**Kick-off: thermal inducing system with arm**

Chip and board test labs want to bring one device to temperature in its socket, without moving it to a chamber. We will build a wheeled source of hot and cold dry air, with an arm that holds its outlet head over the socket. Plan on 300 a year. It is a premium product: performance and safety come before price.

Targets:
- Air at the head from -70 to +200 °C, at 2.5 to 7.5 litres per second, over a test area at least 125 mm across. The operator must see the device, without fog or frost.
- Reach sockets up to 950 mm out from the cabinet, in front and on both sides, with the outlet's rim anywhere from 800 to 1,150 mm above the floor.
- Powered height setting at 12 mm/s. A separate quick approach of at least 125 mm sets the head down and lifts it off.
- The head works upright and turned level to either side, and trims by 5° to suit a leaning board. It may carry a 1 kg shroud.
- If power or air fails, the head may sink no more than 15 mm. Overheat protection must not depend on the controller.
- On the floor, at most 800 mm wide and 1,100 mm long, wheels turned any way. At most 280 kg. It must stand safely with the arm at full reach in any direction it can go.

It connects to what labs have: 200 to 250 V single phase, 30 A, NEMA L6-30; compressed air at 6.2 to 7.6 bar through 1/2 inch hose; IEEE-488, RS-232, Ethernet and handshake lines. Nothing else is piped in. Rated power is 6.5 kW at 230 V. It runs indoors, all day.

We have the usual means of an instrument builder: assembly and test, machining, welding and sheet metal in house, with regular suppliers of castings, mouldings, rubber, glass, extrusions, electronics, refrigeration and pneumatic parts.

**Design reasoning**

**What the air and the arm ask for**

I start with the air. 7.5 l/s is about 9 g/s, or 9 W for each kelvin. Heating it from -70 to +200 °C takes 9 × 270 = 2.4 kW, so an element of 3.2 kW at 230 V leaves a third for losses. On 200 V it gives only those 2.4 kW, so the chiller rests above 125 °C, where room air needs just 9 × 180 = 1.6 kW. Cooling room air to -70 °C takes 9 × 90 = 0.8 kW at a very low temperature.

Then the arm. I allow 8 kg for the head, 1 kg for the shroud, 2 kg for the wrist, 3 kg for the lower link and 4 kg for the upper. With two 600 links and a 197 offset the reach is 1,397 from the column, and the moment there is 9.81 × (9 × 1.40 + 2 × 1.28 + 3 × 0.9 + 4 × 0.28) = about 190 N m. That number shapes the machine.

**Where to make cold, and where to make heat**

Liquid nitrogen would be simple, but the lab pipes in only air and mains. A single-stage chiller would have to boil its refrigerant below -70 °C and condense it at room temperature, too wide a span for one compressor stage. I choose an auto-cascade: one main compressor drives a mixture through four tube-in-tube coils and two separators, and a small second circuit precools it. The coils are copper, 22 across, with a 10 air tube and a 6 gas tube inside. Each has 2.75 turns at 95 radius, so the air runs through 2.75 × 2π × 0.095 × 4 = 6.6 m.

Coils and separators are brazed to a stainless frame, piped and leak-tested in the open, then lowered into a 290 can and foamed in. Once the foam is poured nobody can reach a joint. A separator at 29 bar carries 2.9 × 32 / (2 × 1.5) = 31 MPa in its copper wall, which is a lot for brazed copper: annealed, it is allowed about 41 MPa. So it gets a pressure test, and the stress at its side hole is to be worked out first.

The heater could sit in the cabinet, but then the whole hose would have to change temperature with every step. It goes into the head, just above the nozzle. The hose carries only cold or room air, and a mica liner keeps the nozzle's steel from slowing the air.

Frost needs moisture, so the air first passes a two-tower dryer. Four M6 tie rods hold the manifolds against 2 × 4,976 mm² × 0.76 MPa = 7.6 kN, or 94 MPa in each rod. Even class 4.6 steel yields only at 240 MPa, so they can be preloaded past 94 and keep the towers seated at each changeover.

**An arm that does not fall**

A spring-balanced arm with horizontal hinges would be quick to move, but a clamp at its shoulder would have to hold up to 190 N m if a spring broke. I lay both links flat on vertical pins instead. Weight then never turns the shoulder, elbow or head pivot, and an M8 lever that draws a slit shut need only resist a nudge there. Of the levers, only the roll joint's must also hold weight, once the head is turned level. The links are milled from 6061, 50 × 46 and 40 × 36. Together they bend by about 6 mrad at full reach, a third of a degree, which the ±7° tilt takes out.

Height comes from the post. An air cylinder of 40 bore could lift it, but it would bounce under the hand and sink with a leak. A Tr20x4 screw locks itself. The 27 kg that moves weighs 265 N. The post slides on two bronze-filled PTFE bands that stay at least 300 apart, centre to centre, so each bears 190 / 0.3 = about 630 N. At a friction of 0.15 they drag 190 N, so lifting takes about 455 N. A 2.5 N m gear motor at 30% efficiency gives 2π × 2.5 × 0.3 / 0.004 = 1.2 kN, and 180 rpm gives 12 mm/s.

The drag is also less than the weight, so the arm follows the screw down without being pulled. That lets me leave the screw free to rise against a light spring: if the arm lands on something, the motor cannot pull it down, and a switch stops it.

The post is S355, 63.5 across with a 52 bore, and 190 N m puts about 15 MPa in it through the keyways. The steel sleeve round it turns in a collar on the cabinet's top and on a 60 bore ball bearing below. A stop leaves 30° dead at the rear, so the leads to the turning sleeve never wind up.

**Setting the head down**

The quick stroke uses a rodless cylinder of 20 bore between two MGN9 rails. At 6 bar it pushes 188 N, about 170 N after friction, against 88 N of head and shroud. I take the mechanically coupled kind, since a magnetic one can break away and drop its load. It leaks, though, so a closed valve is not enough. A spring pushes a 6 pin into a rack with a pitch of 10, and only air draws it out.

The cap is double-walled glass, 140 inside, with dry air fed between the walls. Spent air leaves through one silicone spout at the back.

**A cabinet that stands and opens**

Compressors and transformer go on the 5 mm base plate; cold box, dryer and electrics go on a deck at 600. A self-supporting sheet cabinet would need its sides for stiffness, but service needs both sides open. So 50 × 30 × 2.5 tube is welded into a frame, and each side panel comes off with four screws. Four feet are welded on at the corners, to catch the machine if it tips. The front pair hangs from a cross tube of the same section, which bears 1.3 kN × 77 = 100 N m with about 30 MPa; each rear one is a 10 plate with a tongue under the base.

At 300 a year, sheet parts are laser-cut and folded, and arm and column parts are milled or turned from stock; castings would not pay for their patterns. The two front shells are vacuum-formed ABS, 3.6 thick, with routed windows. They need draft and round corners, but one cheap tool each. Only the spout gets a small rubber mould.

Compressors, fans, valves, rails, cylinder, levers, hose and glass are bought.

**One hose, and the order of work**

The cold line, heater wires, earth, signals and air tubes share one 62 hose. It rises from the top, loops over the post, hangs in a U and passes a strap on the lower link, so it winds round nothing. The core of the cold line may bend to 25 radius, and I estimate 30 at its tightest.

Frame and casters come first. The column is built on the bench and lowered in from above, then condenser, compressors and vessels, then the loaded deck from the side. Pipes, charge and harness follow, then front, rear panel, arm and head. The side panels go on last and come off first. The filter mat comes out with the front grille.

**Check against the brief**

- Temperature and flow: the heater is sufficient on paper; cooling to -70 °C and the full flow through the coils are to be tested.
- Test area: met, 140. View of the device: through the 46 mm of glass below the ring; freedom from fog is to be tested.
- Reach: met, 1,073 beyond the nose and 1,092 beyond the sides, or 1,007 beyond the feet; the hose's slack there is to be tried.
- Rim height: met, 696 to 1,303, except over the hose's outlet. With the 125 of approach asked for still above it, the rim works up to 1,303 - 125 = 1,178, and the links' sag takes at most 0.006 × 1,397 = 8 of that. With the arm out to one side and the lift near its lowest, the upper link comes down on the hose at its outlet. At 800 its underside is at 1,294, 148 above the hose's collar; whether the hose bends clear in that room is to be tested. Until then 800 stays open on that side, and if it doesn't clear, the outlet must move.
- Lift speed: met, 12 mm/s by calculation. Approach: met, 152.
- Head attitude: met for the joints' travel, ±90° and ±7°; the hose's slack is to be tried there too. That the roll lever holds a level head isn't shown: the head's moment about that greased joint, with the stroke run out, is to be worked out against the lever's grip. Shroud: included in every load above.
- Sinking on failure: met for a head at rest or sinking slowly, 11 at worst, from the top of the rack. A failure in mid-stroke, when the pin must drop before the head gathers speed, is to be tested.
- Overheat protection: met for the heater, a separate limiter with its own probe trips at 240 °C.
- Width: met, 780 over the feet; the caster pedals, turned out, take only about 700. Length: met, about 1,000 with the warning tag.
- Mass: the budget is 240 kg; my sum of the pieces is nearer 257 kg. Pipes, wires, hose and refrigerant come on top and must stay within 280 - 257 = 23 kg, so the limit isn't secured until they are added up and the machine is weighed.
- Standing safely: met on paper. It stands at rest, but on its casters alone, with the arm straight out to the side, the lift up and the wheels turned in, a push of (2,350 × 0.228 - 190) / 1.65 = about 210 N at the post's top would tip it. Laboratory equipment should stand 250 N at its top, level or sloping down. Here that is the head's hose collar, 1.93 m up and 1.37 m out, so 2.17 m from a foot at 0.38 m. The compressors draw the weight about 10 to the right. The feet are 6 clear of the floor, so the machine tilts by 6 / 152 = 0.04 before they touch, which shifts its weight, 0.57 m up, by 0.02 m. At 240 kg it takes (190 + 250 × 2.17) / 2,350 + 0.01 + 0.02 = 0.34 m. Casters can't bear that far out within the 800 width, so the fixed feet catch the machine at 0.38 m on each side. By my sum of the pieces the weight lies about 0.35 m behind the base's front edge, with the arm's share at the column. In front it takes (190 + 250 × 2.27) / 2,350 + 0.02 = 0.34 m, and the feet give 0.40 m. Behind, where the arm stops 15° short, it takes (184 + 250 × 2.06) / 2,350 + 0.05 = 0.35 m, and they give 0.37 m, a thin margin on an estimated centre of gravity. That is to be measured on scales, and if it lies too far back, the rear feet must reach out further. The tilt before they touch is to be tested. The feet can't pass a sill higher than 6. Users should fold the arm before rolling.
- Supply: about 29.5 A at worst against 30 A, a thin margin, to be tested together with the 6.5 kW rating. Full power all day is missed where a 30 A circuit may carry only 24 A for hours on end, as in North America: I expect 26 A for long. There the controller rests the chiller from 60 °C, not 125 °C. While both run, the heater then has 65 K less to give, which saves at least 9 × 65 / 240 = 2.4 A and leaves 23.6 A; the way back to cold takes longer. As 26 A is an estimate, the current is to be measured, and the chiller must rest from a lower temperature if it exceeds 24 A. The miss stays open: the buyer has still to be asked whether this slower cycle will do. Air and data connections: met.
- Price: not costed.

One more trade-off: the lift motor's driver cannot bear its 5.4 A limit for long, so the controller has to end a stall. In case it doesn't, a thermal breaker of 2 A lies in the motor's lead. The motor bears 70 / 24 = 2.9 A, and lifting takes 455 N of its 1.2 kN, so about 1.1 A. Whether the breaker trips before the driver overheats is to be tested. The holding torque of the levers is also to be tested.

design.py (build123d, millimetres) builds the pieces and their assembly, and ends with product, the parts list, where each made piece names the folder of its shop programs. Its other words: bodies: what moves as one, the first standing still; joins: how the copies of a body hold; joints: a tree, each at 0 in the pose drawn; stops: copies that meet at the end of a range; couples: gears, screws, belts and cables; cables: drawn only; order: each copy with the way it comes from, and how far; show: about six seconds of the product at work; yearly: how many are made in a year; spec: the ratings, loads, sizes and flows of such a product; drives: what moves each axis; tools: tool points with their payload; unit: two parts of one bought reducer or screw; tolerances: datums, sizes and fits that matter, by piece. Part 1 of 6:

FILE: design.py
"""Thermal inducing system: a wheeled air chiller whose arm holds a heater head over a test socket."""

import functools
import math

from build123d import *


SWING, ELBOW, PIVOT = 35, -157.5, -34.5  # from the rear, from straight, from straight
LINK_Z, CAP_Z = 1503, 1083  # underside of the upper link; rim of the glass cap
CAP_LOWEST, CAP_HIGHEST, STROKE, OVERRUN = 696, 1303, 152, 4  # the lift overruns its switches before the hard stops
DEAD_SECTOR, ELBOW_SWEEP, PIVOT_SWEEP, ROLL_SWEEP, TILT_SWEEP = 30, 160, 90, 90, 7
LINK, HEAD_OFFSET = 600, 197

# ---- Cabinet
HALF, DEPTH, TOP, BOTTOM = 305, 724, 1080, 120
SKIN, BEND_R, PLATE, DECK_T = 1.5, 2, 5, 3
INNER, BASE_Z = HALF - SKIN, BOTTOM + PLATE
FOOT, KNEE, BROW = (0, 157), (-107, 850), (26, TOP)  # corners of the cheek's front edge: x, z
NOSE_X, NOSE_Z, NOSE_R, NOSE_HALF, CREASE_R = -195, 904, 40, 232, 10
BROW_FLAT, CHIN, SHELL, JOINT_GAP, SEAM_GAP = 20, 20, 3.6, 2.5, 0.5
PANEL_X, PANEL_Z, PANEL_GAP = (117, 698), (157, 1060), 1.5
PANEL_SCREW_Z, POST_X, POST_HOLE = (213, 1013), (131.5, 697.5), -6.5
CORNER_SCREW_Y, CORNER_SCREW_Z = 294, 1018  # through the rear flange of each cheek
TUBE_A, TUBE_B, TUBE_WALL, TUBE_R = 50, 30, 2.5, 4  # frame tube
TUBE_Y, BETWEEN = INNER - TUBE_B / 2, INNER - TUBE_B
POST_LENGTH, RAIL_LENGTH = 951, POST_X[1] - POST_X[0] - TUBE_A
LOW_RAIL_Z, HIGH_RAIL_Z, DECK_Z = BASE_Z + TUBE_A / 2, TOP - SKIN - TUBE_A / 2, 600
EDGE_FLANGE, SEAM_FLANGE, WIDE_FLANGE, BLOCK_SIDE, BLOCK_LENGTH = 18, 34, 54, 16, 48
BLOCK_Y, HOOK_Y, HOOK_DROP = 262, 281, 12  # the shells' screws lie inside the corner posts, where a driver reaches them; beside the condenser the front hooks on
CONSOLE_BLOCKS, FRONT_HOOK, FRONT_SCREW = (50, 170), 260, 620  # along the seams
REAR_SCREW_Y, BRIDGE_X, DECK_X, DECK_SCREW_X = (-200, 0, 200), (50, 208), (190, 670), (205, 655)
EDGE_SCREW_Y, EDGE_SCREW_Z = 280.5, (450, 750)  # the rear panel's sides are screwed to the posts, against the pull of plugs and hoses
CASTERS = [(x, y) for x in (78, 678) for y in (-260, 260)]  # in the corners, so that the pedals stand out
WHEEL_D, WHEEL_W, TRAIL = 101.6, 30, 32
FEET_OUT, FEET_GAP, FEET_T, FEET_BAR_Z = 390, 6, 10, 127  # fixed feet catch the machine if it tips; the casters swivel clear of them
GRAB_D, GRAB_SPAN, GRAB_OUT, GRAB_R, GRAB_Z = 16, 190, 64, 32, 1018  # rear handle
INLET_Y, INLET_Z, TAG_SIZE, TAG_LEAN = -200, 490, (85, 36), 48
PURGE_Y, PURGE_Z, PURGE_BODY = -20, 490, 30  # needle valve in the rear panel
DOWN_Y, DOWN_Z, DOWN_BODY, DOWN_THREAD = -110, 490, (40, 44), 30  # the head's down regulator, with its knob outside the rear panel
VENT_SIZE, VENT_PITCH, VENT_COUNT, VENT_Z = (90, 8), (104, 18), (5, 13), 320
SLOT_SIZE, SLOT_PITCH, SLOT_COUNT, SLOT_MIDDLE = (34, 214), (64, 240), (6, 2), 226  # air intake
GRILLE_SIZE, INTAKE_SIZE, GRILLE_SCREWS = (422, 490), (376, 458), (402, 400)  # the grille comes off with the filter mat on its back
RECESS_AT, RECESS_SIZE, RECESS_DEEP, STOP_Y = 600, (110, 410), 8, 150
# Units with a bezel: their middle, the bezel, the body behind it and its depth
CONSOLE_UNITS = {"Touchscreen": ((128, 0), (196, 262), (166, 232), 36), "Power switch": ((132, -183), (52, 30), (28, 20), 26)}
FRONT_UNITS = {"Front ports": ((22, 20), (34, 110), (22, 80), 30), "Disc drive": ((-18, -118), (40, 156), (26, 130), 110)}
REAR_UNITS = {"Breaker": ((480, 100), (90, 50), (64, 38), 45), "Remote ports": ((900, -170), (70, 190), (50, 160), 28)}
BEZEL = 6
MAINS_Y, MAINS_Z, MAINS_FLANGE, MAINS_BODY, MAINS_WELL, MAINS_PCD = 200, 480, (79, 3), (59, 60), (54, 30), 69  # flanged inlet NEMA L6-30
DRAIN_Y, DRAIN_Z = 245, 192  # the coalescing filter drains through the rear panel

# ---- Plant on the base and the deck
COMPRESSORS = {"Main compressor": ((330, -135), 220, 360, 95), "Auxiliary compressor": ((565, -115), 180, 290, 72)}  # place, across, high, half the feet's pitch
# Place, across, high, number of stubs
VESSELS = {"Expansion tank": ((390, 75), 130, 330, 2), "Oil separator": ((268, 88), 90, 260, 4), "Subcooler": ((560, 212), 70, 240, 4), "Filter-drier": ((235, 10), 44, 150, 2),
           "Receiver-drier": ((305, 15), 60, 200, 4)}
TRANSFORMER_AT, TRANSFORMER_FEET, VESSEL_STUD = (560, 70), (150, 130), 14
JACKET_T, PIPE_FOAM = 19, 9  # closed-cell foam on the subcooler, and on the cold pipes
EARTH_AT, PANEL_EARTH, LOCK_WASHER_T, LUG_T, LUG_BARREL, LUG_LENGTH = (675, 170), (545, -200), 0.7, 0.8, 5, 16
CONDENSER_X, CONDENSER_SIZE, CONDENSER_SCREW_Y = 25, (42, 520, 380), (-160, 160)
STAY_T, STAY_W, STAY_SCREW, STAY_HOLE = 3, 22, (21, 250), 8  # from each front post to a top corner of the condenser
DUCT_HALF, DUCT_T, DUCT_LIP, DUCT_SCREW_Y, DUCT_SCREW_Z, DUCT_GAP, MAT_T = 234, 1.5, 26, 253, (40, 340), 2, 10
FAN_D, FAN_DEEP, FAN_PCD, FANS = 172, 51, 162, [(y, z) for y in (-160, 160) for z in (97, 283)]
MOUNT_T, MOUNT_R, MOUNT_FOOT, EAR = 3, 4, 42, 6
CHASSIS_SIZE, CHASSIS_AT, AIR_PLATE_SIZE, AIR_PLATE_AT = (460, 400), (430, -85), (260, 360), (330, 198)
# Units with two ears: their middle on the plate, and width, height, depth
ELECTRICS = {"Terminal strip": ((150, 60), (110, 34, 30)), "Main contactor": ((180, 160), (55, 85, 90)), "Chiller contactor": ((92, 160), (55, 85, 90)),
             "Heater relay": ((0, 150), (70, 100, 90)), "Power supply": ((-140, 140), (130, 100, 45)), "Computer": ((130, 320), (160, 120, 55)), "Fuse block": ((178, 230), (72, 30, 40)),
             "Branch breakers": ((76, 232), (72, 40, 60)), "Heater contactor": ((0, 55), (45, 70, 75)), "Overheat cut-out": ((-20, 245), (48, 48, 60)),
             "Motor breaker": ((-135, 230), (40, 24, 30))}
# Each filter's bowl has 50 to drop
PNEUMATICS = {"Coalescing filter": ((-86, 325), (54, 46, 56)), "Dust filter": ((0, 325), (54, 46, 56)), "Regulator": ((86, 325), (54, 46, 50)),
              "Flow valve": ((62, 36), (50, 40, 40)), "Flow sensor": ((-62, 36), (54, 36, 36)), "Pressure switch": ((-62, 100), (30, 30, 36)),
              "Head valve": ((86, 150), (54, 26, 36)), "Lock valve": ((2, 90), (30, 26, 36))}
BOARDS = {"Control board": ((-145, 320), (130, 90)), "Thermocouple board": ((-22, 320), (70, 56))}
PLUGS = {"Control board": {"J1": (-24, -38), "J2": (-46, -38), "J3": (9, -37), "J7": (42, -37), "J4": (-30, 37), "J5": (22, 37), "J6": (56, 8), "J9": (-57, -2)},
         "Thermocouple board": {"J1": (-27, 0), "J2": (4, 22)}}
BOARD_T, BOARD_INSET, STANDOFF = 1.6, 5, 12
COLD_AT, COLD_D, COLD_HIGH, COLD_WALL, COLD_PCD, COLD_PORT = (350, 120), 290, 390, 1, 320, 110
COLD_EXIT_ANGLE, COLD_EXIT_Z, COLD_EXIT_D = 175, 358, 42
COIL_TUBE, COIL_WALL, COIL_R, COIL_PITCH, COIL_TURNS, COIL_Z, COIL_STEP, COIL_COUNT = 22, 1, 95, 24, 2.75, 45, 72, 4
COIL_END, COIL_PORT, SUCTION_D, COIL_PLUG, INNER_END = 8, 9, 12, (3, 5), 21  # straight ends; degrees from each to its suction port; head and spigot of a plug; the inner tubes' ends
CORE_T, CORE_HUB, CORE_ARM, CORE_LUG, COMB_ANGLES, COMB_R, COMB_ENDS, COMB_PLAY = 2, 100, 30, 50, (15, 135, 255), (99, 124), (40, 18), 0.2  # the frame of the coils
STAND_W, STAND_TENON, STAND_HIGH = 14, 10, 250  # between the separators
AIR_TUBE, GAS_TUBE, INNER_WALL = (10, 3.5), (6, -5.5), 0.8  # in each jacket: across, and above its axis
SEPARATOR_D, SEPARATOR_WALL, SEPARATOR_LENGTH, SEPARATOR_Z, SEPARATOR_INLET, SEPARATOR_R, SEPARATOR_ANGLES = 35, 1.5, 150, 120, 110, 48, (195, 105)
BRAZE_GAP, CAPILLARY_D, CAPILLARY_R, CAPILLARY_TURNS = 0.1, 2.5, 24, 12
DRYER_AT, MANIFOLD, TOWER_D, TOWER_WALL, TOWER_LENGTH, TOWER_Y, TOWER_SEAT = (605, 140), (100, 210, 36), 80, 5, 300, 50, 12
TOWER_END, TOWER_BORE, TOWER_SEAL, TOWER_ROOT, TOWER_GROOVE = (79.5, 14), 79.6, (75, 2.65), 75.4, (4, 7.6)  # each end seals in its recess by an O-ring, ISO 3601
TIE_RODS, DRYER_SCREWS, VALVE_PITCH = [(x, y) for x in (-40, 40) for y in (-94, 94)], [(-40, 0), (40, 0)], 28

# ---- Column
COLUMN_X, OUTLET = 129, (105, 140)
COLLAR_D, COLLAR_HIGH, COLLAR_PCD, COLLAR_SLIT_Z, COLLAR_SLIT_X, COLLAR_LOCK, COLUMN_HOLE = 112, 50, 100, 19, -8, (-47, -18, 36), 88
SLEEVE_D, SLEEVE_BORE, SLEEVE_Z, SLEEVE_LENGTH, SLEEVE_TOP_D, SLEEVE_TOP = 80, 70, 305, 825, 79.5, 54
SPIGOT, SHOULDER, JOURNAL_D, SWING_BEARING, SCREW_BEARING = 25, 22, 60, (60, 78, 10), (12, 32, 10)
HOUSING_X, HOUSING_HALF, HOUSING_T, PILLARS = (-58, 68), 55, 18, [(x, y) for x in (-45, 45) for y in (-42, 42)]
HOUSING_Z = SLEEVE_Z - SHOULDER - HOUSING_T
STOP_PIN_D, STOP_PIN_LENGTH, STOP_POST_D, STOP_POST_HIGH, PILLAR_D = 12, 36, 18, 19, 20
STOP_R = (STOP_PIN_D + STOP_POST_D) / 2 / math.sin(math.radians(DEAD_SECTOR / 2))
POST_D, POST_BORE, POST_TUBE, PLUG_HIGH, SHOE_HIGH = 63.5, 52, 790, 25, 40
PLUG_SPIGOT, PLUG_SCREWS = 30, [(x, y) for x in (-20, 20) for y in (-14, 14)]
KEY_W, KEY_LENGTH, KEY_Z, KEYWAY_FLOOR, BUSH_LENGTH = 8, 28, 1025, 28.5, 48
KEY_FLAT, KEY_PAD, KEY_T, KEY_SCREW, KEY_SET = 39, (80, 16), 6, 22, 0.04  # two gib keys, each pushed against the rear flank of its keyway, screwed fast and dowelled
KEY_DOWEL, KEY_DOWEL_D, KEY_DOWEL_LENGTH = 33, 5, 10
BAND_T, BAND_W, BAND_PLAY, BAND_RELIEF, BUSH_BAND_Z, SHOE_BAND_Z = 1.5, 25, 0.1, 0.7, -28, -33  # the lift runs dry on two guide bands, and the bronze stands back behind them
FLOAT_SPRING, LOCK_NUT = (31, 2, 14), (22, 8)  # across, wire, fitted length; across, high
LEAD_D, LEAD, LEAD_LENGTH, MOTOR_PCD, MOTOR_D, KEEPER_PCD, KEEPER_T = 20, 4, 535, 50, 42, 40, 1.6
LEAD_NECK, LEAD_SOCKET = (15.5, 4), 13  # the root of Tr20x4, ISO 2904, leaves a whole shoulder for the bearing; the motor's shaft ends short of the lock nut
NUT_D, NUT_LENGTH, NUT_FLANGE_D, NUT_FLANGE, NUT_PCD, NUT_RECESS = 32, 44, 55, 12, 45, 19  # flange nut Tr20x4
SLIT, LOCK_STUD, TIGHT, SLIDING, LEAD_IN, BLIND_LEAD_IN = 2, 40, 0.02, 0.03, 0.5, 1.5

# ---- Arm
UPPER_W, UPPER_H, UPPER_ENDS, LINK_EDGE = 50, 46, (-40, LINK + 42), 1
LOWER_W, LOWER_H, LOWER_ENDS, ELBOW_LOCK = 40, 36, (-40, LINK + 28), (-27, -25.5)
EYE_H, EYE_BUSH_H, ELBOW_HINGE = 13, 12, 8  # a closed eye over the cross slit bears the arm's moment, and only the jaws under it clamp
SPACER_D, SPACER_H, PIN_D, PIN_SEAT_D, PIN_SEAT, PIN_SCREW, PIN_DOWEL = 42, 18, 25, 28, 20, 7, 8
BUSH_D, BUSH_H, CAP_D, CAP_T, THRUST_T, END_PLAY = 28, 30, 33, 6.5, 1.5, 0.2
DOWEL_D, DOWEL_LENGTH, DOWEL_IN, DOWEL_R, TRACK_R, TRACK_W, TRACK_DEEP = 6, 20, 16, 19, 19.5, 8, 5  # stops of pivot and roll: a dowel in a track
ELBOW_STOP_D, ELBOW_STOP_LENGTH, ELBOW_STOP_IN = 16, 45, 19  # under the upper link; either side of the lower link meets it
ELBOW_STOP_X = LINK - (LOWER_W + ELBOW_STOP_D) / 2 / math.sin(math.radians(ELBOW_SWEEP))
STRAP_X, STRAP_W, STRAP_T, STRAP_R, STRAP_RISE, STRAP_END_R, STRAP_SCREWS = 318, 42, 2, 37, 38, 14, [(x, -12) for x in (-12, 12)]
BLOCK_X, BLOCK_W, BLOCK_H, PIVOT_LOCK, ROLL_LOCK = (-36, 59.8), 50, 70, (-26, 19), (45, -26)
PIVOT_SLIT_Z, PIVOT_HINGE, ROLL_SLIT_X, ROLL_HINGE = 1, 6, 28, 14  # cross slits free the jaws from the block
ROLL_D, ROLL_X, ROLL_GROOVES, ROLL_GROOVE_W, ROLL_PCD, ROLL_STOP_R = 36, (24, 62), (37, 52), 5.2, 22, 26
ROLL_PLUG = (44.5, 12)  # closes the grease hole of the roll
YOKE_X, YOKE_WEB, YOKE_WEB_HALF, CHEEK_T = (60, 103), 8, 31, 6
TILT_AT, TILT_R = (86, -27), 56
CARRIAGE_X, CARRIAGE_W, CARRIAGE_H = (76, 95), 78, 120

# ---- Head; z = 0 is the cap's rim
HEAD_X, HEAD_HALF, HEAD_Z, HEAD_R, CHASSIS_T, END_T, LID_T = (-80, 45), 48, (103, 561), 12, 2, 14, 3
SIDE_SCREW_X, MID_SCREW, SPINE_SCREW_Y = -30, (-68, 335), 28.5
BACK_T, BACK_HALF, BACK_Z, BACK_SCREW_Z = 12, 38.5, (115, 495), (128, 480)
RAIL_Y, GUIDE_LENGTH, GUIDE_PITCH, GUIDE_COUNT, RUNNER_Z, RUNNER_HOLES = 28.5, 276, 40, 7, 44, (15, 10)  # MGN9 rails and blocks
SLIDE_MIDDLE, CYLINDER_X, CYLINDER_W, CYLINDER_BORE, SLIDER, SLIDER_LENGTH, COVER_LENGTH, CUSHION = 311, -99, 26, 20, 36, 66, 24, 12
SLIDE_HALF = (STROKE + CARRIAGE_H) / 2 + CUSHION
WINDOW_HALF, CYLINDER_PORT, PORT_FITTING, REED_Y, REED_SIZE, REED_WAY = (20, SLIDE_HALF + 3), 12, 18, 7, (3, 4, 22), 100  # in the back plate; the reed switches lie on the barrel
# The head lock: a spring pushes a pin into a rack on the carriage, and only air draws it out
LOCK_PIN, LOCK_STROKE, LOCK_BORE, LOCK_BODY, LOCK_FLANGE, LOCK_PILOT, LOCK_PISTON, LOCK_SCREW = 6, 5, 16, (24, 28), 4, 10, (14, 18), (-25, 20)
RACK_T, RACK_X, RACK_PITCH, RACK_NOTCH, RACK_LEG, RACK_SCREW = 4, (-91, -81), 10, (7, 4.5), (36, 59), (90, 55)
RACK_SEAT, RACK_HALF = SLIDER / 2 + 0.2, (STROKE - LOCK_PIN - 1) / 2  # with the head up, the pin stands on the rack's end
LOCK_Y = RACK_T / 2 - RACK_SEAT
RING_D, RING_Z, RING_T, RING_PCD, NECK_D = 204, (46, 95), 5, 66, 80
GLASS_D, GLASS_BORE, GLASS_WALL, GLASS_HIGH, LINER_T = 181, 140, 4, 58, 6
PLUNGER_Z, PLUNGER_LENGTH, BALL_R, BALL_OUT = 55, 9, 1.25, 0.8  # three spring plungers hold the cap
SPOUT_Z, SPOUT_D, SPOUT_OUT, SPOUT_SHANK, SPOUT_BORE = 77, 29, 27, 25, 21  # all spent air leaves by the spout
SOCKET_Z, SOCKET_ANGLE, SOCKET_BODY, SOCKET_DEEP, PURGE_R, PURGE_ANGLE = 65, 98, (8, 16), 18, 80, 20  # miniature thermocouple sockets, EN 50212
SOCKET_R, SOCKET_ROOM, SOCKET_WAY = 3, 6.5, 3.5  # room behind each socket for its terminals, and the hole down to it
LEAD_X, LEAD_Y, LEAD_SLOT, PROBE_LEAD_D = -58, 26, 9, 2.5  # ways through the head's base
PURGE_NOTCH = (7, 11)  # the purge tubes leave the spine under the back plate
NOZZLE_D, NOZZLE_BORE, NOZZLE_LINER_D, NOZZLE_Z, PROBE_Z = 24, 12, 14, 17, 66
FLANGE_D, FLANGE_T, FLANGE_PCD, NOZZLE_NECK, NOZZLE_SPIGOT, INSULATOR_D, INSULATOR_T = 66, 4, 55, 16, 6, 36, 8
OVERHEAT_ANGLE, OVERHEAT_Z, BOND_ANGLE = 135, 10, 225  # the overheat probe in the nozzle's neck, and its earth screw
HEATER_D, HEATER_WALL, HEATER_LENGTH, HEATER_MOUTH, MOUTH_DEEP, INLET_PLUG, INLET_LID, SEAL_GROOVE = 42, 1.5, 308, 40.2, 10, 22, 5, (3.6, 7)
ELEMENT_LENGTH, ELEMENT_GAP, LAGGING_D, PAD_T = 200, 3, 70, 12  # the element hangs from its terminals, free to grow
ROOF_Z, FLANGE_Z = RING_Z[1] - RING_T, HEAD_Z[0] + END_T + INSULATOR_T
HEATER_Z = FLANGE_Z + NOZZLE_NECK
ELEMENT_Z, HEATER_TOP = HEATER_Z + NOZZLE_SPIGOT + ELEMENT_GAP, HEATER_Z + HEATER_LENGTH
LID_Z = HEATER_TOP + INLET_LID
TERMINAL_R, TERMINAL_ANGLE, TERMINAL_HIGH, FITTING_X, FITTING_HIGH = 13.5, 40, 38, -9, 26
COLD_LINE_D, COLD_CORE_D = 36, 12  # convoluted PTFE hose with plain 12 cuffs, least bend radius 25, in closed-cell foam
CUFF_D, CUFF_TIP_D, CUFF_BORE, CUFF_HIGH, CUFF_STRAIGHT, CUFF_PCD, CUFF_X = 90, 72, 64, 66, 38, 77, -26
FERRULE_D, FERRULE_LENGTH, FERRULE_PLAY, FERRULE_RIDGE = 68, 40, 0.4, 57.4  # a cuff screws three turns onto the hose's rib, and the shoulder in its collar takes the pull
CLAMP_Y, CLAMP_SIZE, CLAMP_SCREWS, BAR_SIZE, WIRE_D, WIRE_PITCH, WIRE_GRIP = 32, (58, 10, 36), (23, 14), (38, 10, 12), 4.5, 5.5, 0.4  # for the heater's wires and the earth
HANDLE_Z, HANDLE_PITCH, HANDLE_W, HANDLE_POST, GRIP_T, KEYPAD_Z = 372, 92, 20, 34, 10, 448
STRIP_SIZE, STRIP_T = (40, 124), 3  # behind each handle
JUNCTION_Z, JUNCTION_SIZE, HEAD_EARTH, COVER_EARTH = 525, (44, 20, 14), (-38, -33), (-45, 200)
HOSE_D, HOSE_RIB, HOSE_PITCH = 62, 7, 10

# ---- Worked out from the above
WRIST_Z = LINK_Z - 2 * SPACER_H - LOWER_H - BLOCK_H / 2
STROKE_UP = WRIST_Z - CAP_Z - SLIDE_MIDDLE + STROKE / 2
LIFT_ENDS = [CAP_LOWEST - CAP_Z + STROKE - STROKE_UP, CAP_HIGHEST - CAP_Z - STROKE_UP]
LIFT_RANGE = [LIFT_ENDS[0] - OVERRUN, LIFT_ENDS[1] + OVERRUN]
SHOE_Z = LINK_Z - PLUG_HIGH - POST_TUBE
SCREW_Z = SPIGOT - FLOAT_SPRING[2]  # the lead screw's shoulder, over the sleeve's end
NUT_Z = SCREW_Z - SCREW_BEARING[2]
LIFT_OFF_Z, LIFT_OFF_REACH, SCREW_TAIL = NUT_Z - LOCK_NUT[1], (SLEEVE_D - LOCK_NUT[0]) / 2 - 1, SCREW_Z + 20
LIMIT_Z = (SHOE_Z - SHOE_HIGH + LIFT_ENDS[0], SHOE_Z + LIFT_ENDS[1])  # the two switches sense the edges of the post's shoe

# ---- Standard parts
PITCH = {3: 0.5, 4: 0.7, 5: 0.8, 6: 1, 8: 1.25, 10: 1.5, 12: 1.75}
CLEAR = {3: 3.4, 4: 4.5, 5: 5.5, 6: 6.6, 8: 9, 12: 13}
CAP_HEAD = {3: (5.5, 2.5), 4: (7, 3), 5: (8.5, 4), 6: (10, 5), 8: (13, 6)}  # across, key
BUTTON_HEAD = {3: (5.7, 2), 4: (7.6, 2.5), 5: (9.5, 3), 6: (10.5, 4), 8: (14, 5)}

CLINCH = {3: (4.2, 6.3, 1.5), 4: (5.4, 7.9, 2), 6: (8.7, 11, 4)}  # self-clinching nuts: hole, across, high
RIVET_NUT = {4: (6, 10), 5: (7, 12), 6: (9, 14)}  # with a flush head: hole, length
WELD_NUT = {6: (11, 5), 8: (14, 6.5)}  # DIN 929: across flats, high

X, Y, Z = Vector(1, 0, 0), Vector(0, 1, 0), Vector(0, 0, 1)
CUT, ON_END = Mode.SUBTRACT, (Align.CENTER, Align.CENTER, Align.MIN)
SIDES = (-1, 1)


# ======== Features that many pieces share

def polar(r, degrees, z=0):
    return Vector(r * math.cos(math.radians(degrees)), r * math.sin(math.radians(degrees)), z)


def circle_of(pcd, count, z=0, start=45):
    return [polar(pcd / 2, start + 360 * k / count, z) for k in range(count)]


def facing(at, way, x_dir=None):
    """A place whose z axis points along way."""
    return Plane(origin=Vector(at), x_dir=x_dir, z_dir=Vector(way)).location


def block(x0, x1, y0, y1, z0, z1, mode=Mode.ADD):
    with Locations(((x0 + x1) / 2, (y0 + y1) / 2, (z0 + z1) / 2)):
        Box(abs(x1 - x0), abs(y1 - y0), abs(z1 - z0), mode=mode)


def bosses(d, points, way, length, mode=Mode.ADD):
    with Locations(*[facing(p, way) for p in points]):
        Cylinder(d / 2, length, align=ON_END, mode=mode)


def drill(d, points, way, depth):
    bosses(d, points, way, depth, CUT)


def tap(d, points, way, depth):
    """Blind threads, with the core hole three pitches deeper."""
    drill(d - PITCH[d], points, way, depth + 3 * PITCH[d])
    drill(d, points, way, depth)


def counterbore(d, points, way, depth):
    drill(CLEAR[d], points, way, depth)
    drill(CAP_HEAD[d][0] + 1, points, way, d + 1)


def lead_in(d, point, way, size=LEAD_IN):
    """Chamfers the mouth of a seat."""
    with Locations(facing(point, way)):
        Cone(d / 2 + size, d / 2, size, align=ON_END, mode=CUT)


def countersink(d, points, way, depth):
    """For ISO 10642 heads."""
    drill(CLEAR[d], points, way, depth)
    with Locations(*[facing(p, way) for p in points]):
        Cone(1.12 * d, d / 2, 0.62 * d, align=ON_END, mode=CUT)


def outline(plane, corners, r=0):
    with BuildSketch(plane) as sketch:
        Polygon(*corners, align=None)
        if r:
            fillet(sketch.vertices(), r)
    return sketch.sketch


def rounded(plane, size, r, points=((0, 0),)):
    with BuildSketch(plane) as sketch:
        with Locations(*points):
            RectangleRounded(*size, r)
    return sketch.sketch


def slot(plane, length, width):
    with BuildSketch(plane) as sketch:
        SlotOverall(length, width)
    return sketch.sketch


def arc_slot(plane, r, half_angle, width):
    with BuildSketch(plane) as sketch:
        SlotArc(Edge.make_three_point_arc(polar(r, -half_angle), polar(r, 0), polar(r, half_angle)), width)
    return sketch.sketch


def hexagon(z, flats):
    with BuildSketch(Plane.XY.offset(z)) as sketch:
        RegularPolygon(flats / 2, 6, major_radius=False)
    return sketch.sketch


def turn(*profile):
    """Revolves corners (diameter, z) about the z axis."""
    revolve(outline(Plane.XZ, [(d / 2, z) for d, z in profile]), Axis.Z)


def flange(start, end, out, up, t, r, high):
    """Folds a sheet's edge up by 90 degrees; start and end lie on its outer face, and high is measured outside."""
    start, end = Vector(start), Vector(end)
    plane = Plane(start, out, Vector(out).cross(up))
    with BuildSketch(plane) as section:
        with BuildLine():
            RadiusArc((0, 0), (r + t, r + t), -(r + t))
            Polyline((r + t, r + t), (r + t, high), (r, high), (r, r + t))
            RadiusArc((r, r + t), (0, t), r)
            Line((0, t), (0, 0))
        make_face()
    extrude(section.sketch, (end - start).length, dir=(end - start).normalized())


def tube(d, wall, length):
    with BuildPart() as part:
        Cylinder(d / 2, length, align=ON_END)
        Cylinder(d / 2 - wall, length, align=ON_END, mode=CUT)
    return part.part


# ======== Frame and covers

def frame_tube(length):
    """Rectangular tube along z, its wide side along x."""
    extrude(rounded(Plane.XY, (TUBE_A, TUBE_B), TUBE_R), length)
    extrude(rounded(Plane.XY, (TUBE_A - 2 * TUBE_WALL, TUBE_B - 2 * TUBE_WALL), TUBE_R - TUBE_WALL), length, mode=CUT)


def make_corner_post():
    with BuildPart() as post:
        frame_tube(POST_LENGTH)
        drill(RIVET_NUT[5][0], [(POST_HOLE, -TUBE_B / 2, z - BASE_Z) for z in PANEL_SCREW_Z], Y, TUBE_B)
        drill(RIVET_NUT[5][0], [(TUBE_A / 2, s * (CORNER_SCREW_Y - TUBE_Y), CORNER_SCREW_Z - BASE_Z) for s in SIDES], -X, TUBE_WALL)  # one for either hand
        drill(RIVET_NUT[4][0], [(TUBE_A / 2, s * (EDGE_SCREW_Y - TUBE_Y), z - BASE_Z) for s in SIDES for z in EDGE_SCREW_Z], -X, TUBE_WALL)
    return post.part


def make_side_rail():
    with BuildPart() as rail:
        frame_tube(RAIL_LENGTH)
    return rail.part


def make_deck_rail():
    with BuildPart() as rail:
        frame_tube(RAIL_LENGTH)
        drill(RIVET_NUT[6][0], [(TUBE_A / 2, 0, x - POST_X[0] - TUBE_A / 2) for x in DECK_SCREW_X], -X, TUBE_WALL)
    return rail.part


def make_rear_rail():
    with BuildPart() as rail:
        frame_tube(2 * BETWEEN)
        drill(RIVET_NUT[5][0], [(0, TUBE_B / 2, BETWEEN + y) for y in REAR_SCREW_Y], -Y, TUBE_WALL)
    return rail.part


def make_front_rail():
    with BuildPart() as rail:
        frame_tube(2 * INNER)
        drill(RIVET_NUT[6][0], [(TUBE_A / 2, 0, INNER + y) for y in CONDENSER_SCREW_Y], -X, TUBE_WALL)
    return rail.part


def make_front_foot_bar():
    with BuildPart() as bar:
        frame_tube(2 * (FEET_OUT - FEET_T))
    return bar.part


def make_front_foot():
    """Closes an end of the bar, and reaches down almost to the floor."""
    with BuildPart() as foot:
        extrude(rounded(Plane.XY, (TUBE_A, FEET_BAR_Z + TUBE_B / 2 - FEET_GAP), TUBE_R), FEET_T)
    return foot.part


def make_rear_foot():
    """x = 0 is the cheek's outer face, y = 0 the underside of the cabinet; a tongue reaches under the base plate."""
    out, floor = FEET_OUT - HALF, FEET_GAP - BOTTOM
    with BuildPart() as foot:
        corners = [(-50, -8), (out - 30, -8), (out - 30, floor), (out, floor), (out, -5), (20, 60), (0, 60), (0, 0), (-50, 0)]
        extrude(outline(Plane.XY, corners), FEET_T / 2, both=True)
    return foot.part


def make_condenser_stay():
    """Welded to a front post; z = 0 lies on the condenser, and the wide hole takes up the scatter of the frame."""
    reach, side, half = POST_X[0] - TUBE_A / 2 - CONDENSER_X - STAY_SCREW[0], TUBE_Y - STAY_SCREW[1], STAY_W / 2
    with BuildPart() as stay:
        extrude(outline(Plane.XY, [(-half, -half), (half, -half), (reach, side - half), (reach, side + half), (reach - STAY_W, side + half), (-half, half)]), STAY_T)
        drill(STAY_HOLE, [(0, 0)], Z, STAY_T)
    return stay.part


def feet(at, pitch_x, pitch_y, z=0):
    return [(at[0] + i * pitch_x / 2, at[1] + j * pitch_y / 2, z) for i in SIDES for j in SIDES]


def foot_holes(size):
    """In the foot of a mounting plate."""
    return [(u * (size[0] / 2 - 25), MOUNT_T, 12 - MOUNT_FOOT) for u in (-1, 0, 1)]


AIR_PLATE = facing((*AIR_PLATE_AT, BASE_Z), Y, -X)
CHASSIS = facing((*CHASSIS_AT, DECK_Z + DECK_T), -Y, X)


def flat(place, points, z):
    """Where points of a placed piece lie in the plan."""
    return [(*tuple((place * Pos(*p)).position)[:2], z) for p in points]


COMPRESSOR_FEET = [p for at, _, _, half in COMPRESSORS.values() for p in feet(at, 2 * half, 2 * half)]
BASE_NUTS = {8: COMPRESSOR_FEET + feet(TRANSFORMER_AT, *TRANSFORMER_FEET) + [at for at, *_ in VESSELS.values()], 6: [EARTH_AT, *flat(AIR_PLATE, foot_holes(AIR_PLATE_SIZE), 0)]}


def make_base_plate():
    with BuildPart() as plate:
        extrude(rounded(Plane.XY, (DEPTH - SKIN, 2 * INNER), TUBE_R, [((DEPTH - SKIN) / 2, 0)]), PLATE)
        drill(CLEAR[12], CASTERS, Z, PLATE)
        drill(CLEAR[8], [(COLUMN_X + x, y) for x, y in PILLARS], Z, PLATE)
        for d, points in BASE_NUTS.items():
            drill(CLEAR[d], points, Z, PLATE)
    return plate.part


def top_holes(thickness):
    """For the column and the hose, in the top and the bridge under it."""
    column, outlet = Vector(COLUMN_X, 0), Vector(*OUTLET)
    drill(COLUMN_HOLE, [column], Z, thickness)
    drill(CLEAR[5], [column + p for p in circle_of(COLLAR_PCD, 4)], Z, thickness)
    drill(CUFF_BORE, [outlet], Z, thickness)
    drill(CLEAR[4], [outlet + p for p in circle_of(CUFF_PCD, 4)], Z, thickness)


def make_bridge():
    with BuildPart() as bridge:
        block(*BRIDGE_X, -BETWEEN, BETWEEN, 0, PLATE)
        top_holes(PLATE)
    return bridge.part


def make_top_sheet():
    with BuildPart() as top:
        block(BROW[0], DEPTH, EDGE_FLANGE - HALF, HALF - EDGE_FLANGE, 0, SKIN)
        top_holes(SKIN)
    return top.part


def seam(low, high):
    """The plane on which a front shell sits: x up along the seam, z outward."""
    along = Vector(high[0] - low[0], 0, high[1] - low[1]).normalized()
    return Plane((low[0], 0, low[1]), along, along.cross(Y))


CONSOLE_SEAM, FRONT_SEAM = seam(KNEE, BROW), seam(FOOT, KNEE)


def make_right_cheek():
    """The surround of a side panel; y = 0 is its outer face."""
    back = SKIN + BEND_R

    def on_seam(plane, z):
        start = plane.origin - plane.z_dir * back
        return start + plane.x_dir * ((z - start.Z) / plane.x_dir.Z)

    knee = KNEE[1] - back * (CONSOLE_SEAM.z_dir + FRONT_SEAM.z_dir).Z / (1 + CONSOLE_SEAM.z_dir.dot(FRONT_SEAM.z_dir))
    knee, brow = on_seam(CONSOLE_SEAM, knee), on_seam(CONSOLE_SEAM, TOP - back)
    shin, foot = on_seam(FRONT_SEAM, BASE_Z + TUBE_A + 5), on_seam(FRONT_SEAM, FOOT[1])
    heel, corner = Vector(DEPTH - back, 0, BOTTOM), Vector(DEPTH - back, 0, TOP - back)
    with BuildPart() as cheek:
        corners = [Vector(0, 0, BOTTOM), heel, corner, brow, knee, foot, Vector(0, 0, FOOT[1])]
        extrude(outline(Plane.XZ, [(p.X, p.Z) for p in corners]), SKIN, dir=Y)
        opening = [b - a + 2 * PANEL_GAP for a, b in (PANEL_X, PANEL_Z)]
        extrude(rounded(Plane.XZ, opening, 3, [(sum(PANEL_X) / 2, sum(PANEL_Z) / 2)]), SKIN, dir=Y, mode=CUT)
        flange(brow, corner, Z, Y, SKIN, BEND_R, EDGE_FLANGE)
        flange(heel, corner, X, Y, SKIN, BEND_R, EDGE_FLANGE)
        drill(6, [(DEPTH, HALF - CORNER_SCREW_Y, CORNER_SCREW_Z)], -X, SKIN)
        flange(knee + CONSOLE_SEAM.x_dir * 3, brow - CONSOLE_SEAM.x_dir * 3, CONSOLE_SEAM.z_dir, Y, SKIN, BEND_R, WIDE_FLANGE)
        flange(shin, knee - FRONT_SEAM.x_dir * 3, FRONT_SEAM.z_dir, Y, SKIN, BEND_R, SEAM_FLANGE)
        tab = [(FRONT_SCREW + s * half, out) for s, half, out in ((-1, 30, SEAM_FLANGE), (1, 30, SEAM_FLANGE), (1, 14, WIDE_FLANGE), (-1, 14, WIDE_FLANGE))]
        extrude(outline(FRONT_SEAM, tab), SKIN, dir=-FRONT_SEAM.z_dir)
        for plane, places in ((CONSOLE_SEAM, CONSOLE_BLOCKS), (FRONT_SEAM, [FRONT_SCREW])):
            drill(CLEAR[5], [plane.from_local_coords((u, HALF - BLOCK_Y)) for u in places], -plane.z_dir, SKIN)
        with BuildSketch(FRONT_SEAM) as keyhole:
            with Locations((FRONT_HOOK + HOOK_DROP / 2, HALF - HOOK_Y)):
                SlotCenterToCenter(HOOK_DROP, 4.8)
            with Locations((FRONT_HOOK + HOOK_DROP, HALF - HOOK_Y)):
                Circle(4.75)
        extrude(keyhole.sketch, -SKIN, mode=CUT)
    return cheek.part


def make_left_cheek():
    with BuildPart() as cheek:
        add(make_right_cheek())
        mirror(about=Plane.XZ, mode=Mode.REPLACE)
    return cheek.part


PANEL_SCREWS = [(x + POST_HOLE, z) for x in POST_X for z in PANEL_SCREW_Z]


def make_side_panel():
    with BuildPart() as panel:
        size = [b - a for a, b in (PANEL_X, PANEL_Z)]
        extrude(rounded(Plane.XY, size, 2, [(sum(PANEL_X) / 2, sum(PANEL_Z) / 2)]), SKIN)
        drill(CLEAR[5], PANEL_SCREWS, Z, SKIN)
    return panel.part


REAR = facing((DEPTH, 0, 0), X, Z)  # x up, y toward -y
MAINS_SCREWS = [(MAINS_Z + p.X, p.Y - MAINS_Y) for p in circle_of(MAINS_PCD, 3, 0, 0)]
REAR_SCREWS = [(z, y) for z in (LOW_RAIL_Z, HIGH_RAIL_Z) for y in REAR_SCREW_Y]
EDGE_SCREWS = [(z, -s * EDGE_SCREW_Y) for s in SIDES for z in EDGE_SCREW_Z]


def bezel_screws(bezel, body):
    """Two beyond the ends of a small unit, four at the corners of a large one."""
    u, v = [(a + b) / 4 + 1 for a, b in zip(bezel, body)]
    if min(bezel) > 100:
        return [(i * u, j * v) for i in SIDES for j in SIDES]
    return [(i * u, 0) if bezel[0] >= bezel[1] else (0, i * v) for i in SIDES]


def make_rear_panel():
    with BuildPart() as panel:
        block(BOTTOM, TOP - SKIN, EDGE_FLANGE + 0.5 - HALF, HALF - EDGE_FLANGE - 0.5, -SKIN, 0)
        with BuildSketch():
            with Locations((VENT_Z, 0)), GridLocations(*VENT_PITCH[::-1], *VENT_COUNT[::-1]):
                SlotOverall(*VENT_SIZE, rotation=90)
            for (z, y), _, body, _ in REAR_UNITS.values():
                with Locations((z, -y)):
                    RectangleRounded(body[0] + 1, body[1] + 1, 1)
        extrude(amount=-SKIN, mode=CUT)
        drill(CLEAR[3], [(z + u, v - y) for (z, y), bezel, body, _ in REAR_UNITS.values() for u, v in bezel_screws(bezel, body)], -Z, SKIN)
        drill(CLEAR[5], REAR_SCREWS, -Z, SKIN)
        drill(CLEAR[4], EDGE_SCREWS, -Z, SKIN)
        drill(CLEAR[8], [(GRAB_Z, s * GRAB_SPAN / 2) for s in SIDES], -Z, SKIN)
        drill(20.5, [(INLET_Z, -INLET_Y)], -Z, SKIN)
        drill(12.5, [(PURGE_Z, -PURGE_Y), (DRAIN_Z, -DRAIN_Y)], -Z, SKIN)
        drill(DOWN_THREAD + 0.5, [(DOWN_Z, -DOWN_Y)], -Z, SKIN)
        drill(MAINS_BODY[0] + 1, [(MAINS_Z, -MAINS_Y)], -Z, SKIN)
        drill(CLEAR[4], MAINS_SCREWS, -Z, SKIN)
        drill(CLEAR[6], [PANEL_EARTH], -Z, SKIN)
    return panel.part


def make_rear_handle():
    with BuildPart() as handle:
        with BuildLine() as path:
            half = GRAB_SPAN / 2
            FilletPolyline((0, -half, 0), (0, -half, GRAB_OUT), (0, half, GRAB_OUT), (0, half, 0), radius=GRAB_R)
        with BuildSketch():
            with Locations((0, -half)):
                Circle(GRAB_D / 2)
        sweep(path=path.wire())
        tap(8, [(0, s * half) for s in SIDES], Z, 16)
    return handle.part


def make_handle_plate():
    """Spreads the handle's load over the rear panel."""
    with BuildPart() as plate:
        extrude(rounded(Plane.XY, (50, GRAB_SPAN + 50), 5, [(-16, 0)]), PLATE)
        drill(CLEAR[8], [(0, s * GRAB_SPAN / 2) for s in SIDES], Z, PLATE)
    return plate.part


def on(plane, x, z):
    """A point of the side view as seen on a seam: along it and out from it."""
    p = plane.to_local_coords(Vector(x, 0, z))
    return p.X, p.Z


def facet_slope(plane):
    """How far a shell's side leans in for each millimetre out from its seam."""
    return (HALF - NOSE_HALF) / on(plane, NOSE_X, KNEE[1])[1]


def hull(plane, profile, radii, wall):
    """The solid under a front shell, wall inside its outer face: a side profile between two leaning facets."""
    low, slope = min(h for _, h in profile), facet_slope(plane)
    half = HALF - wall * math.hypot(1, slope)
    with BuildPart() as solid:
        with BuildSketch(Plane.XZ) as side:
            Polygon(*profile, align=None)
            if wall:
                offset(amount=-wall, kind=Kind.INTERSECTION)
            for corner, r in radii:
                fillet(side.vertices().sort_by_distance(corner)[0], r - wall)
        extrude(amount=2 * HALF, both=True)
        facets = [(-half + slope * low, low), (half - slope * low, low), (half - slope * 150, 150), (-half + slope * 150, 150)]
        extrude(outline(Plane.YZ, facets), TOP, both=True, mode=Mode.INTERSECT)
        sides = [f for f in solid.faces() if abs(f.normal_at().Y) > 0.5]
        fillet([e for f in sides for e in f.edges() if e.center().Z > low + wall + 1], CREASE_R - wall)
    return solid.part


def beyond(a, b, h):
    """On the line through a and b, at the height h."""
    return a[0] + (b[0] - a[0]) * (h - a[1]) / (b[1] - a[1]), h


BROW_EDGE, NOSE_TIP, CHIN_EDGE = (BROW[0] - BROW_FLAT, TOP), (NOSE_X, NOSE_Z), (-CHIN, FOOT[1] + 3)
CONSOLE_FACE = seam(NOSE_TIP, BROW_EDGE)
FRONT_FACE = seam(CHIN_EDGE, (NOSE_X, KNEE[1]))
RECESS = FRONT_FACE.location * Pos(RECESS_AT, 0, -RECESS_DEEP)
UNDERCUT = -9  # the forming tools run on below the seam


@functools.cache
def console_hull(wall):
    brow, edge, nose, lip = [on(CONSOLE_SEAM, *p) for p in (BROW, BROW_EDGE, NOSE_TIP, (NOSE_X, KNEE[1]))]
    profile = [beyond(nose, lip, UNDERCUT), beyond(edge, brow, UNDERCUT), edge, nose]
    return hull(CONSOLE_SEAM, profile, [(nose, NOSE_R), (edge, 2 * CREASE_R)], wall)


@functools.cache
def front_hull(wall):
    chin, lip = on(FRONT_SEAM, *CHIN_EDGE), on(FRONT_SEAM, NOSE_X, KNEE[1])
    crest = beyond(chin, lip, lip[1] + 4)
    profile = [beyond(chin, (0, 0), UNDERCUT), (crest[0] + 80, UNDERCUT), crest, chin]
    floor = Plane(FRONT_SEAM.location.inverse() * RECESS).offset(-wall)
    grow = 2 * wall * math.tan(math.radians(22.5))
    with BuildPart() as solid:
        add(hull(FRONT_SEAM, profile, [(chin, 1.5 * CREASE_R), (crest, 2 * CREASE_R)], wall))
        extrude(rounded(floor, [s + grow for s in RECESS_SIZE], 8 + grow / 2), 2 * RECESS_DEEP, taper=-45, mode=CUT)
        fillet([e for face in solid.faces() for rim in face.inner_wires() for e in rim.edges()], CREASE_R - wall)
    return solid.part


def joint_line(plane, z, far):
    """What is kept of a shell, seen square to its seam: it ends at the height z."""
    knee = (z - plane.origin.Z) / plane.x_dir.Z
    lip = on(plane, NOSE_X, z)[0]
    return [(far, -HALF), (knee, -HALF), (lip, -NOSE_HALF), (lip, NOSE_HALF), (knee, HALF), (far, HALF)]


CONSOLE_TRIM, FRONT_TRIM = joint_line(CONSOLE_SEAM, KNEE[1] + JOINT_GAP, 300), joint_line(FRONT_SEAM, KNEE[1] - JOINT_GAP, -30)


def windows(seam_plane, face, units):
    """Middle and size of the units' windows, routed square to the seam."""
    local = Plane(seam_plane.location.inverse() * face)
    lean = abs(local.z_dir.X)
    return [(tuple(local.from_local_coords((*at, -SHELL / 2)))[:2], (round(body[0] * local.z_dir.Z + SHELL * lean + 1.5), body[1] + 2)) for at, _, body, _ in units.values()]


def unit_holes(seam_plane, face, units):
    local = Plane(seam_plane.location.inverse() * face)
    return [local.from_local_coords((at[0] + u, at[1] + v)) for at, bezel, body, _ in units.values() for u, v in bezel_screws(bezel, body)], -local.z_dir


CONSOLE_WINDOWS = windows(CONSOLE_SEAM, CONSOLE_FACE.location, CONSOLE_UNITS)
FRONT_WINDOWS = windows(FRONT_SEAM, RECESS, FRONT_UNITS) + windows(FRONT_SEAM, FRONT_FACE.location, {"Intake": ((SLOT_MIDDLE, 0), None, INTAKE_SIZE, 0)})
GRILLE = FRONT_FACE.location * Pos(SLOT_MIDDLE, 0)
GRILLE_HOLES = [p[:2] for p in feet((0, 0), *GRILLE_SCREWS)]
WINDOW_R, STOP_HOLE = 3, 22.5


def make_console():
    with BuildPart() as console:
        add(console_hull(0))
        add(console_hull(SHELL), mode=CUT)
        extrude(outline(Plane.XY.offset(SEAM_GAP), CONSOLE_TRIM), 150, dir=Z, mode=Mode.INTERSECT)
        for at, size in CONSOLE_WINDOWS:
            extrude(rounded(Plane.XY, size, WINDOW_R, [at]), 150, mode=CUT)
        drill(CLEAR[3], *unit_holes(CONSOLE_SEAM, CONSOLE_FACE.location, CONSOLE_UNITS), SHELL + 1)
    return console.part


def make_lower_front():
    with BuildPart() as front:
        add(front_hull(0))
        add(front_hull(SHELL), mode=CUT)
        extrude(outline(Plane.XY.offset(SEAM_GAP), FRONT_TRIM), 150, dir=Z, mode=Mode.INTERSECT)
        for at, size in FRONT_WINDOWS:
            extrude(rounded(Plane.XY, size, WINDOW_R, [at]), 150, mode=CUT)
        points, way = unit_holes(FRONT_SEAM, RECESS, FRONT_UNITS)
        drill(CLEAR[3], points, way, SHELL + 1)
        drill(RIVET_NUT[4][0], [(FRONT_SEAM.location.inverse() * GRILLE * Pos(*p)).position for p in GRILLE_HOLES], way, SHELL + 1)
        drill(STOP_HOLE, [(FRONT_SEAM.location.inverse() * RECESS * Pos(0, STOP_Y)).position], way, SHELL + 1)
    return front.part


def shell_block(plane, holes):
    """Glued inside a shell's facet; y = 0 is its screw."""
    slope = facet_slope(plane)
    toe = HALF - BLOCK_Y - SHELL * math.hypot(1, slope)
    with BuildPart() as part:
        corners = [(toe - BLOCK_LENGTH, 0), (toe, 0), (toe - slope * BLOCK_SIDE, BLOCK_SIDE), (toe - BLOCK_LENGTH, BLOCK_SIDE)]
        extrude(outline(Plane.YZ, corners), BLOCK_SIDE / 2, both=True)
        drill(3.4, [(0, y) for y in holes], Z, 13)
    return part.part


def make_console_block():
    return shell_block(CONSOLE_SEAM, [0])


def make_front_block():
    return shell_block(FRONT_SEAM, [0, HOOK_Y - BLOCK_Y])


def make_intake_grille():
    with BuildPart() as grille:
        with BuildSketch():
            RectangleRounded(*GRILLE_SIZE, 8)
            with GridLocations(*SLOT_PITCH, *SLOT_COUNT):
                RectangleRounded(*SLOT_SIZE, 6, mode=CUT)
        extrude(amount=SKIN)
        drill(CLEAR[4], GRILLE_HOLES, Z, SKIN)
    return grille.part


def make_dust_filter_mat():
    with BuildPart() as mat:
        extrude(rounded(Plane.XY, INTAKE_SIZE, 10), -MAT_T)
    return mat.part


CONDENSER_Z = BASE_Z + TUBE_A
DUCT_SCREWS = [(s * DUCT_SCREW_Y, z) for s in SIDES for z in DUCT_SCREW_Z]


def make_intake_duct():
    """Leads from the filter mat to the condenser, so that the fans draw room air; x = 0 is the condenser's face, z = 0 its foot."""
    top, low, back = CONDENSER_SIZE[2], 5, DUCT_T + BEND_R
    seal, half = FRONT_FACE.offset(-SHELL - DUCT_GAP), DUCT_HALF - back
    front = lambda z: seal.origin.X + (z + CONDENSER_Z - seal.origin.Z) * seal.x_dir.X / seal.x_dir.Z - CONDENSER_X
    knee = top - back
    with BuildPart() as duct:
        block(front(knee), -back, -half, half, top - DUCT_T, top)
        for s in SIDES:
            flange((front(knee), s * half, top), (-back, s * half, top), s * Y, -Z, DUCT_T, BEND_R, back + 0.1)
            extrude(outline(Plane.XZ.offset(-s * DUCT_HALF), [(front(knee), knee), (-back, knee), (-back, low), (front(low), low)]), DUCT_T, dir=-s * Y)
            inner = s * (DUCT_HALF - DUCT_T)
            flange((-back, inner, low), (-back, inner, knee - 6), X, s * Y, DUCT_T, BEND_R, DUCT_LIP + DUCT_T)
        drill(5, [(0, y, z) for y, z in DUCT_SCREWS], -X, DUCT_T)  # wide, for the scatter of the folds
    return duct.part


DECK_SCREWS = [(x, s * TUBE_Y) for x in DECK_SCREW_X for s in SIDES]
DECK_WAYS = [(430, -200), (560, -200), (630, -200), (520, -15), (508, 36), (515, 250)]  # for pipes and wires

DECK_NUTS = flat(Pos(*COLD_AT), map(tuple, circle_of(COLD_PCD, 4)), 0) + flat(Pos(*DRYER_AT), DRYER_SCREWS, 0) + flat(CHASSIS, foot_holes(CHASSIS_SIZE), 0)


def make_deck():
    with BuildPart() as deck:
        extrude(rounded(Plane.XY, (DECK_X[1] - DECK_X[0], 2 * HALF - 10), 5, [(sum(DECK_X) / 2, 0)]), DECK_T)
        drill(CLEAR[6], DECK_SCREWS, Z, DECK_T)
        drill(40, DECK_WAYS, Z, DECK_T)
        drill(CLINCH[6][0], DECK_NUTS, Z, DECK_T)
    return deck.part


def ears(at, size):
    return [(at[0] + s * (size[0] / 2 + EAR), at[1]) for s in SIDES]


def all_ears(units):
    return [p for unit in units.values() for p in ears(*unit)]


def board_holes(at, size):
    return [p[:2] for p in feet(at, size[0] - 2 * BOARD_INSET, size[1] - 2 * BOARD_INSET)]


def mounting_plate(size, units):
    """An upright plate with a foot behind it; z = 0 is the face that carries the units."""
    half, back = size[0] / 2, MOUNT_T + MOUNT_R
    block(-half, half, back, size[1], -MOUNT_T, 0)
    flange((-half, back, 0), (half, back, 0), -Y, -Z, MOUNT_T, MOUNT_R, MOUNT_FOOT)
    drill(CLEAR[6], foot_holes(size), -Y, MOUNT_T)
    drill(CLINCH[4][0], all_ears(units), -Z, MOUNT_T)


def make_electrical_chassis():
    with BuildPart() as chassis:
        mounting_plate(CHASSIS_SIZE, ELECTRICS)
        drill(CLINCH[3][0], [p for at, size in BOARDS.values() for p in board_holes(at, size)], -Z, MOUNT_T)
    return chassis.part


def make_pneumatic_plate():
    with BuildPart() as plate:
        mounting_plate(AIR_PLATE_SIZE, PNEUMATICS)
    return plate.part


def bare_board(name):
    with BuildPart() as board:
        Box(*BOARDS[name][1], BOARD_T, align=ON_END)
        drill(3.2, board_holes((0, 0), BOARDS[name][1]), Z, BOARD_T)
    return board.part


def make_control_board():
    return bare_board("Control board")


def make_thermocouple_board():
    return bare_board("Thermocouple board")


# ======== Cold box and dryer

def make_cold_box_floor():
    with BuildPart() as floor:
        Cylinder(COLD_D / 2 + 4, SKIN, align=ON_END)
        for angle in (45, 135):
            extrude(slot(Plane.XY.rotated((0, 0, angle)), COLD_PCD + 24, 24), SKIN)
        drill(CLEAR[6], circle_of(COLD_PCD, 4), Z, SKIN)
    return floor.part


COLD_EXIT = polar(1, COLD_EXIT_ANGLE)
SEPARATORS = [polar(SEPARATOR_R, angle) for angle in SEPARATOR_ANGLES]


def make_cold_box_shell():
    with BuildPart() as shell:
        add(tube(COLD_D, COLD_WALL, COLD_HIGH))
        drill(COLD_EXIT_D, [(0, 0, COLD_EXIT_Z)], COLD_EXIT, COLD_D)
    return shell.part


def make_cold_box_lid():
    return tube(COLD_D, (COLD_D - COLD_PORT) / 2, SKIN)


STAND_AT = (SEPARATORS[0] + SEPARATORS[1]) / 2
CORE_FOOT, STAND = Rot(0, 0, COMB_ANGLES[0]), Pos(STAND_AT) * Rot(0, 0, sum(SEPARATOR_ANGLES) / 2 + 90)
COMBS = [Rot(0, 0, angle) * Pos(0, 0, COIL_Z + COIL_PITCH * angle / 360 - COMB_ENDS[0]) for angle in COMB_ANGLES]


def make_core_foot():
    """Coils and separators are brazed, piped and tested on this frame, and it goes into the can with them. A comb is welded to each lug."""
    reach = COMB_R[1] - BEND_R
    with BuildPart() as foot:
        Cylinder(CORE_HUB / 2, CORE_T, align=ON_END)
        for angle in COMB_ANGLES:
            out, side = polar(1, angle - COMB_ANGLES[0]), polar(CORE_ARM / 2, angle - COMB_ANGLES[0] + 90)
            extrude(outline(Plane.XY, [-side, out * reach - side, out * reach + side, side]), CORE_T)
            flange(out * reach - side, out * reach + side, out, Z, CORE_T, BEND_R, CORE_LUG)
        with Locations(CORE_FOOT.inverse() * STAND):
            Box(STAND_TENON + 0.3, CORE_T + 0.3, CORE_T, align=ON_END, mode=CUT)
    return foot.part
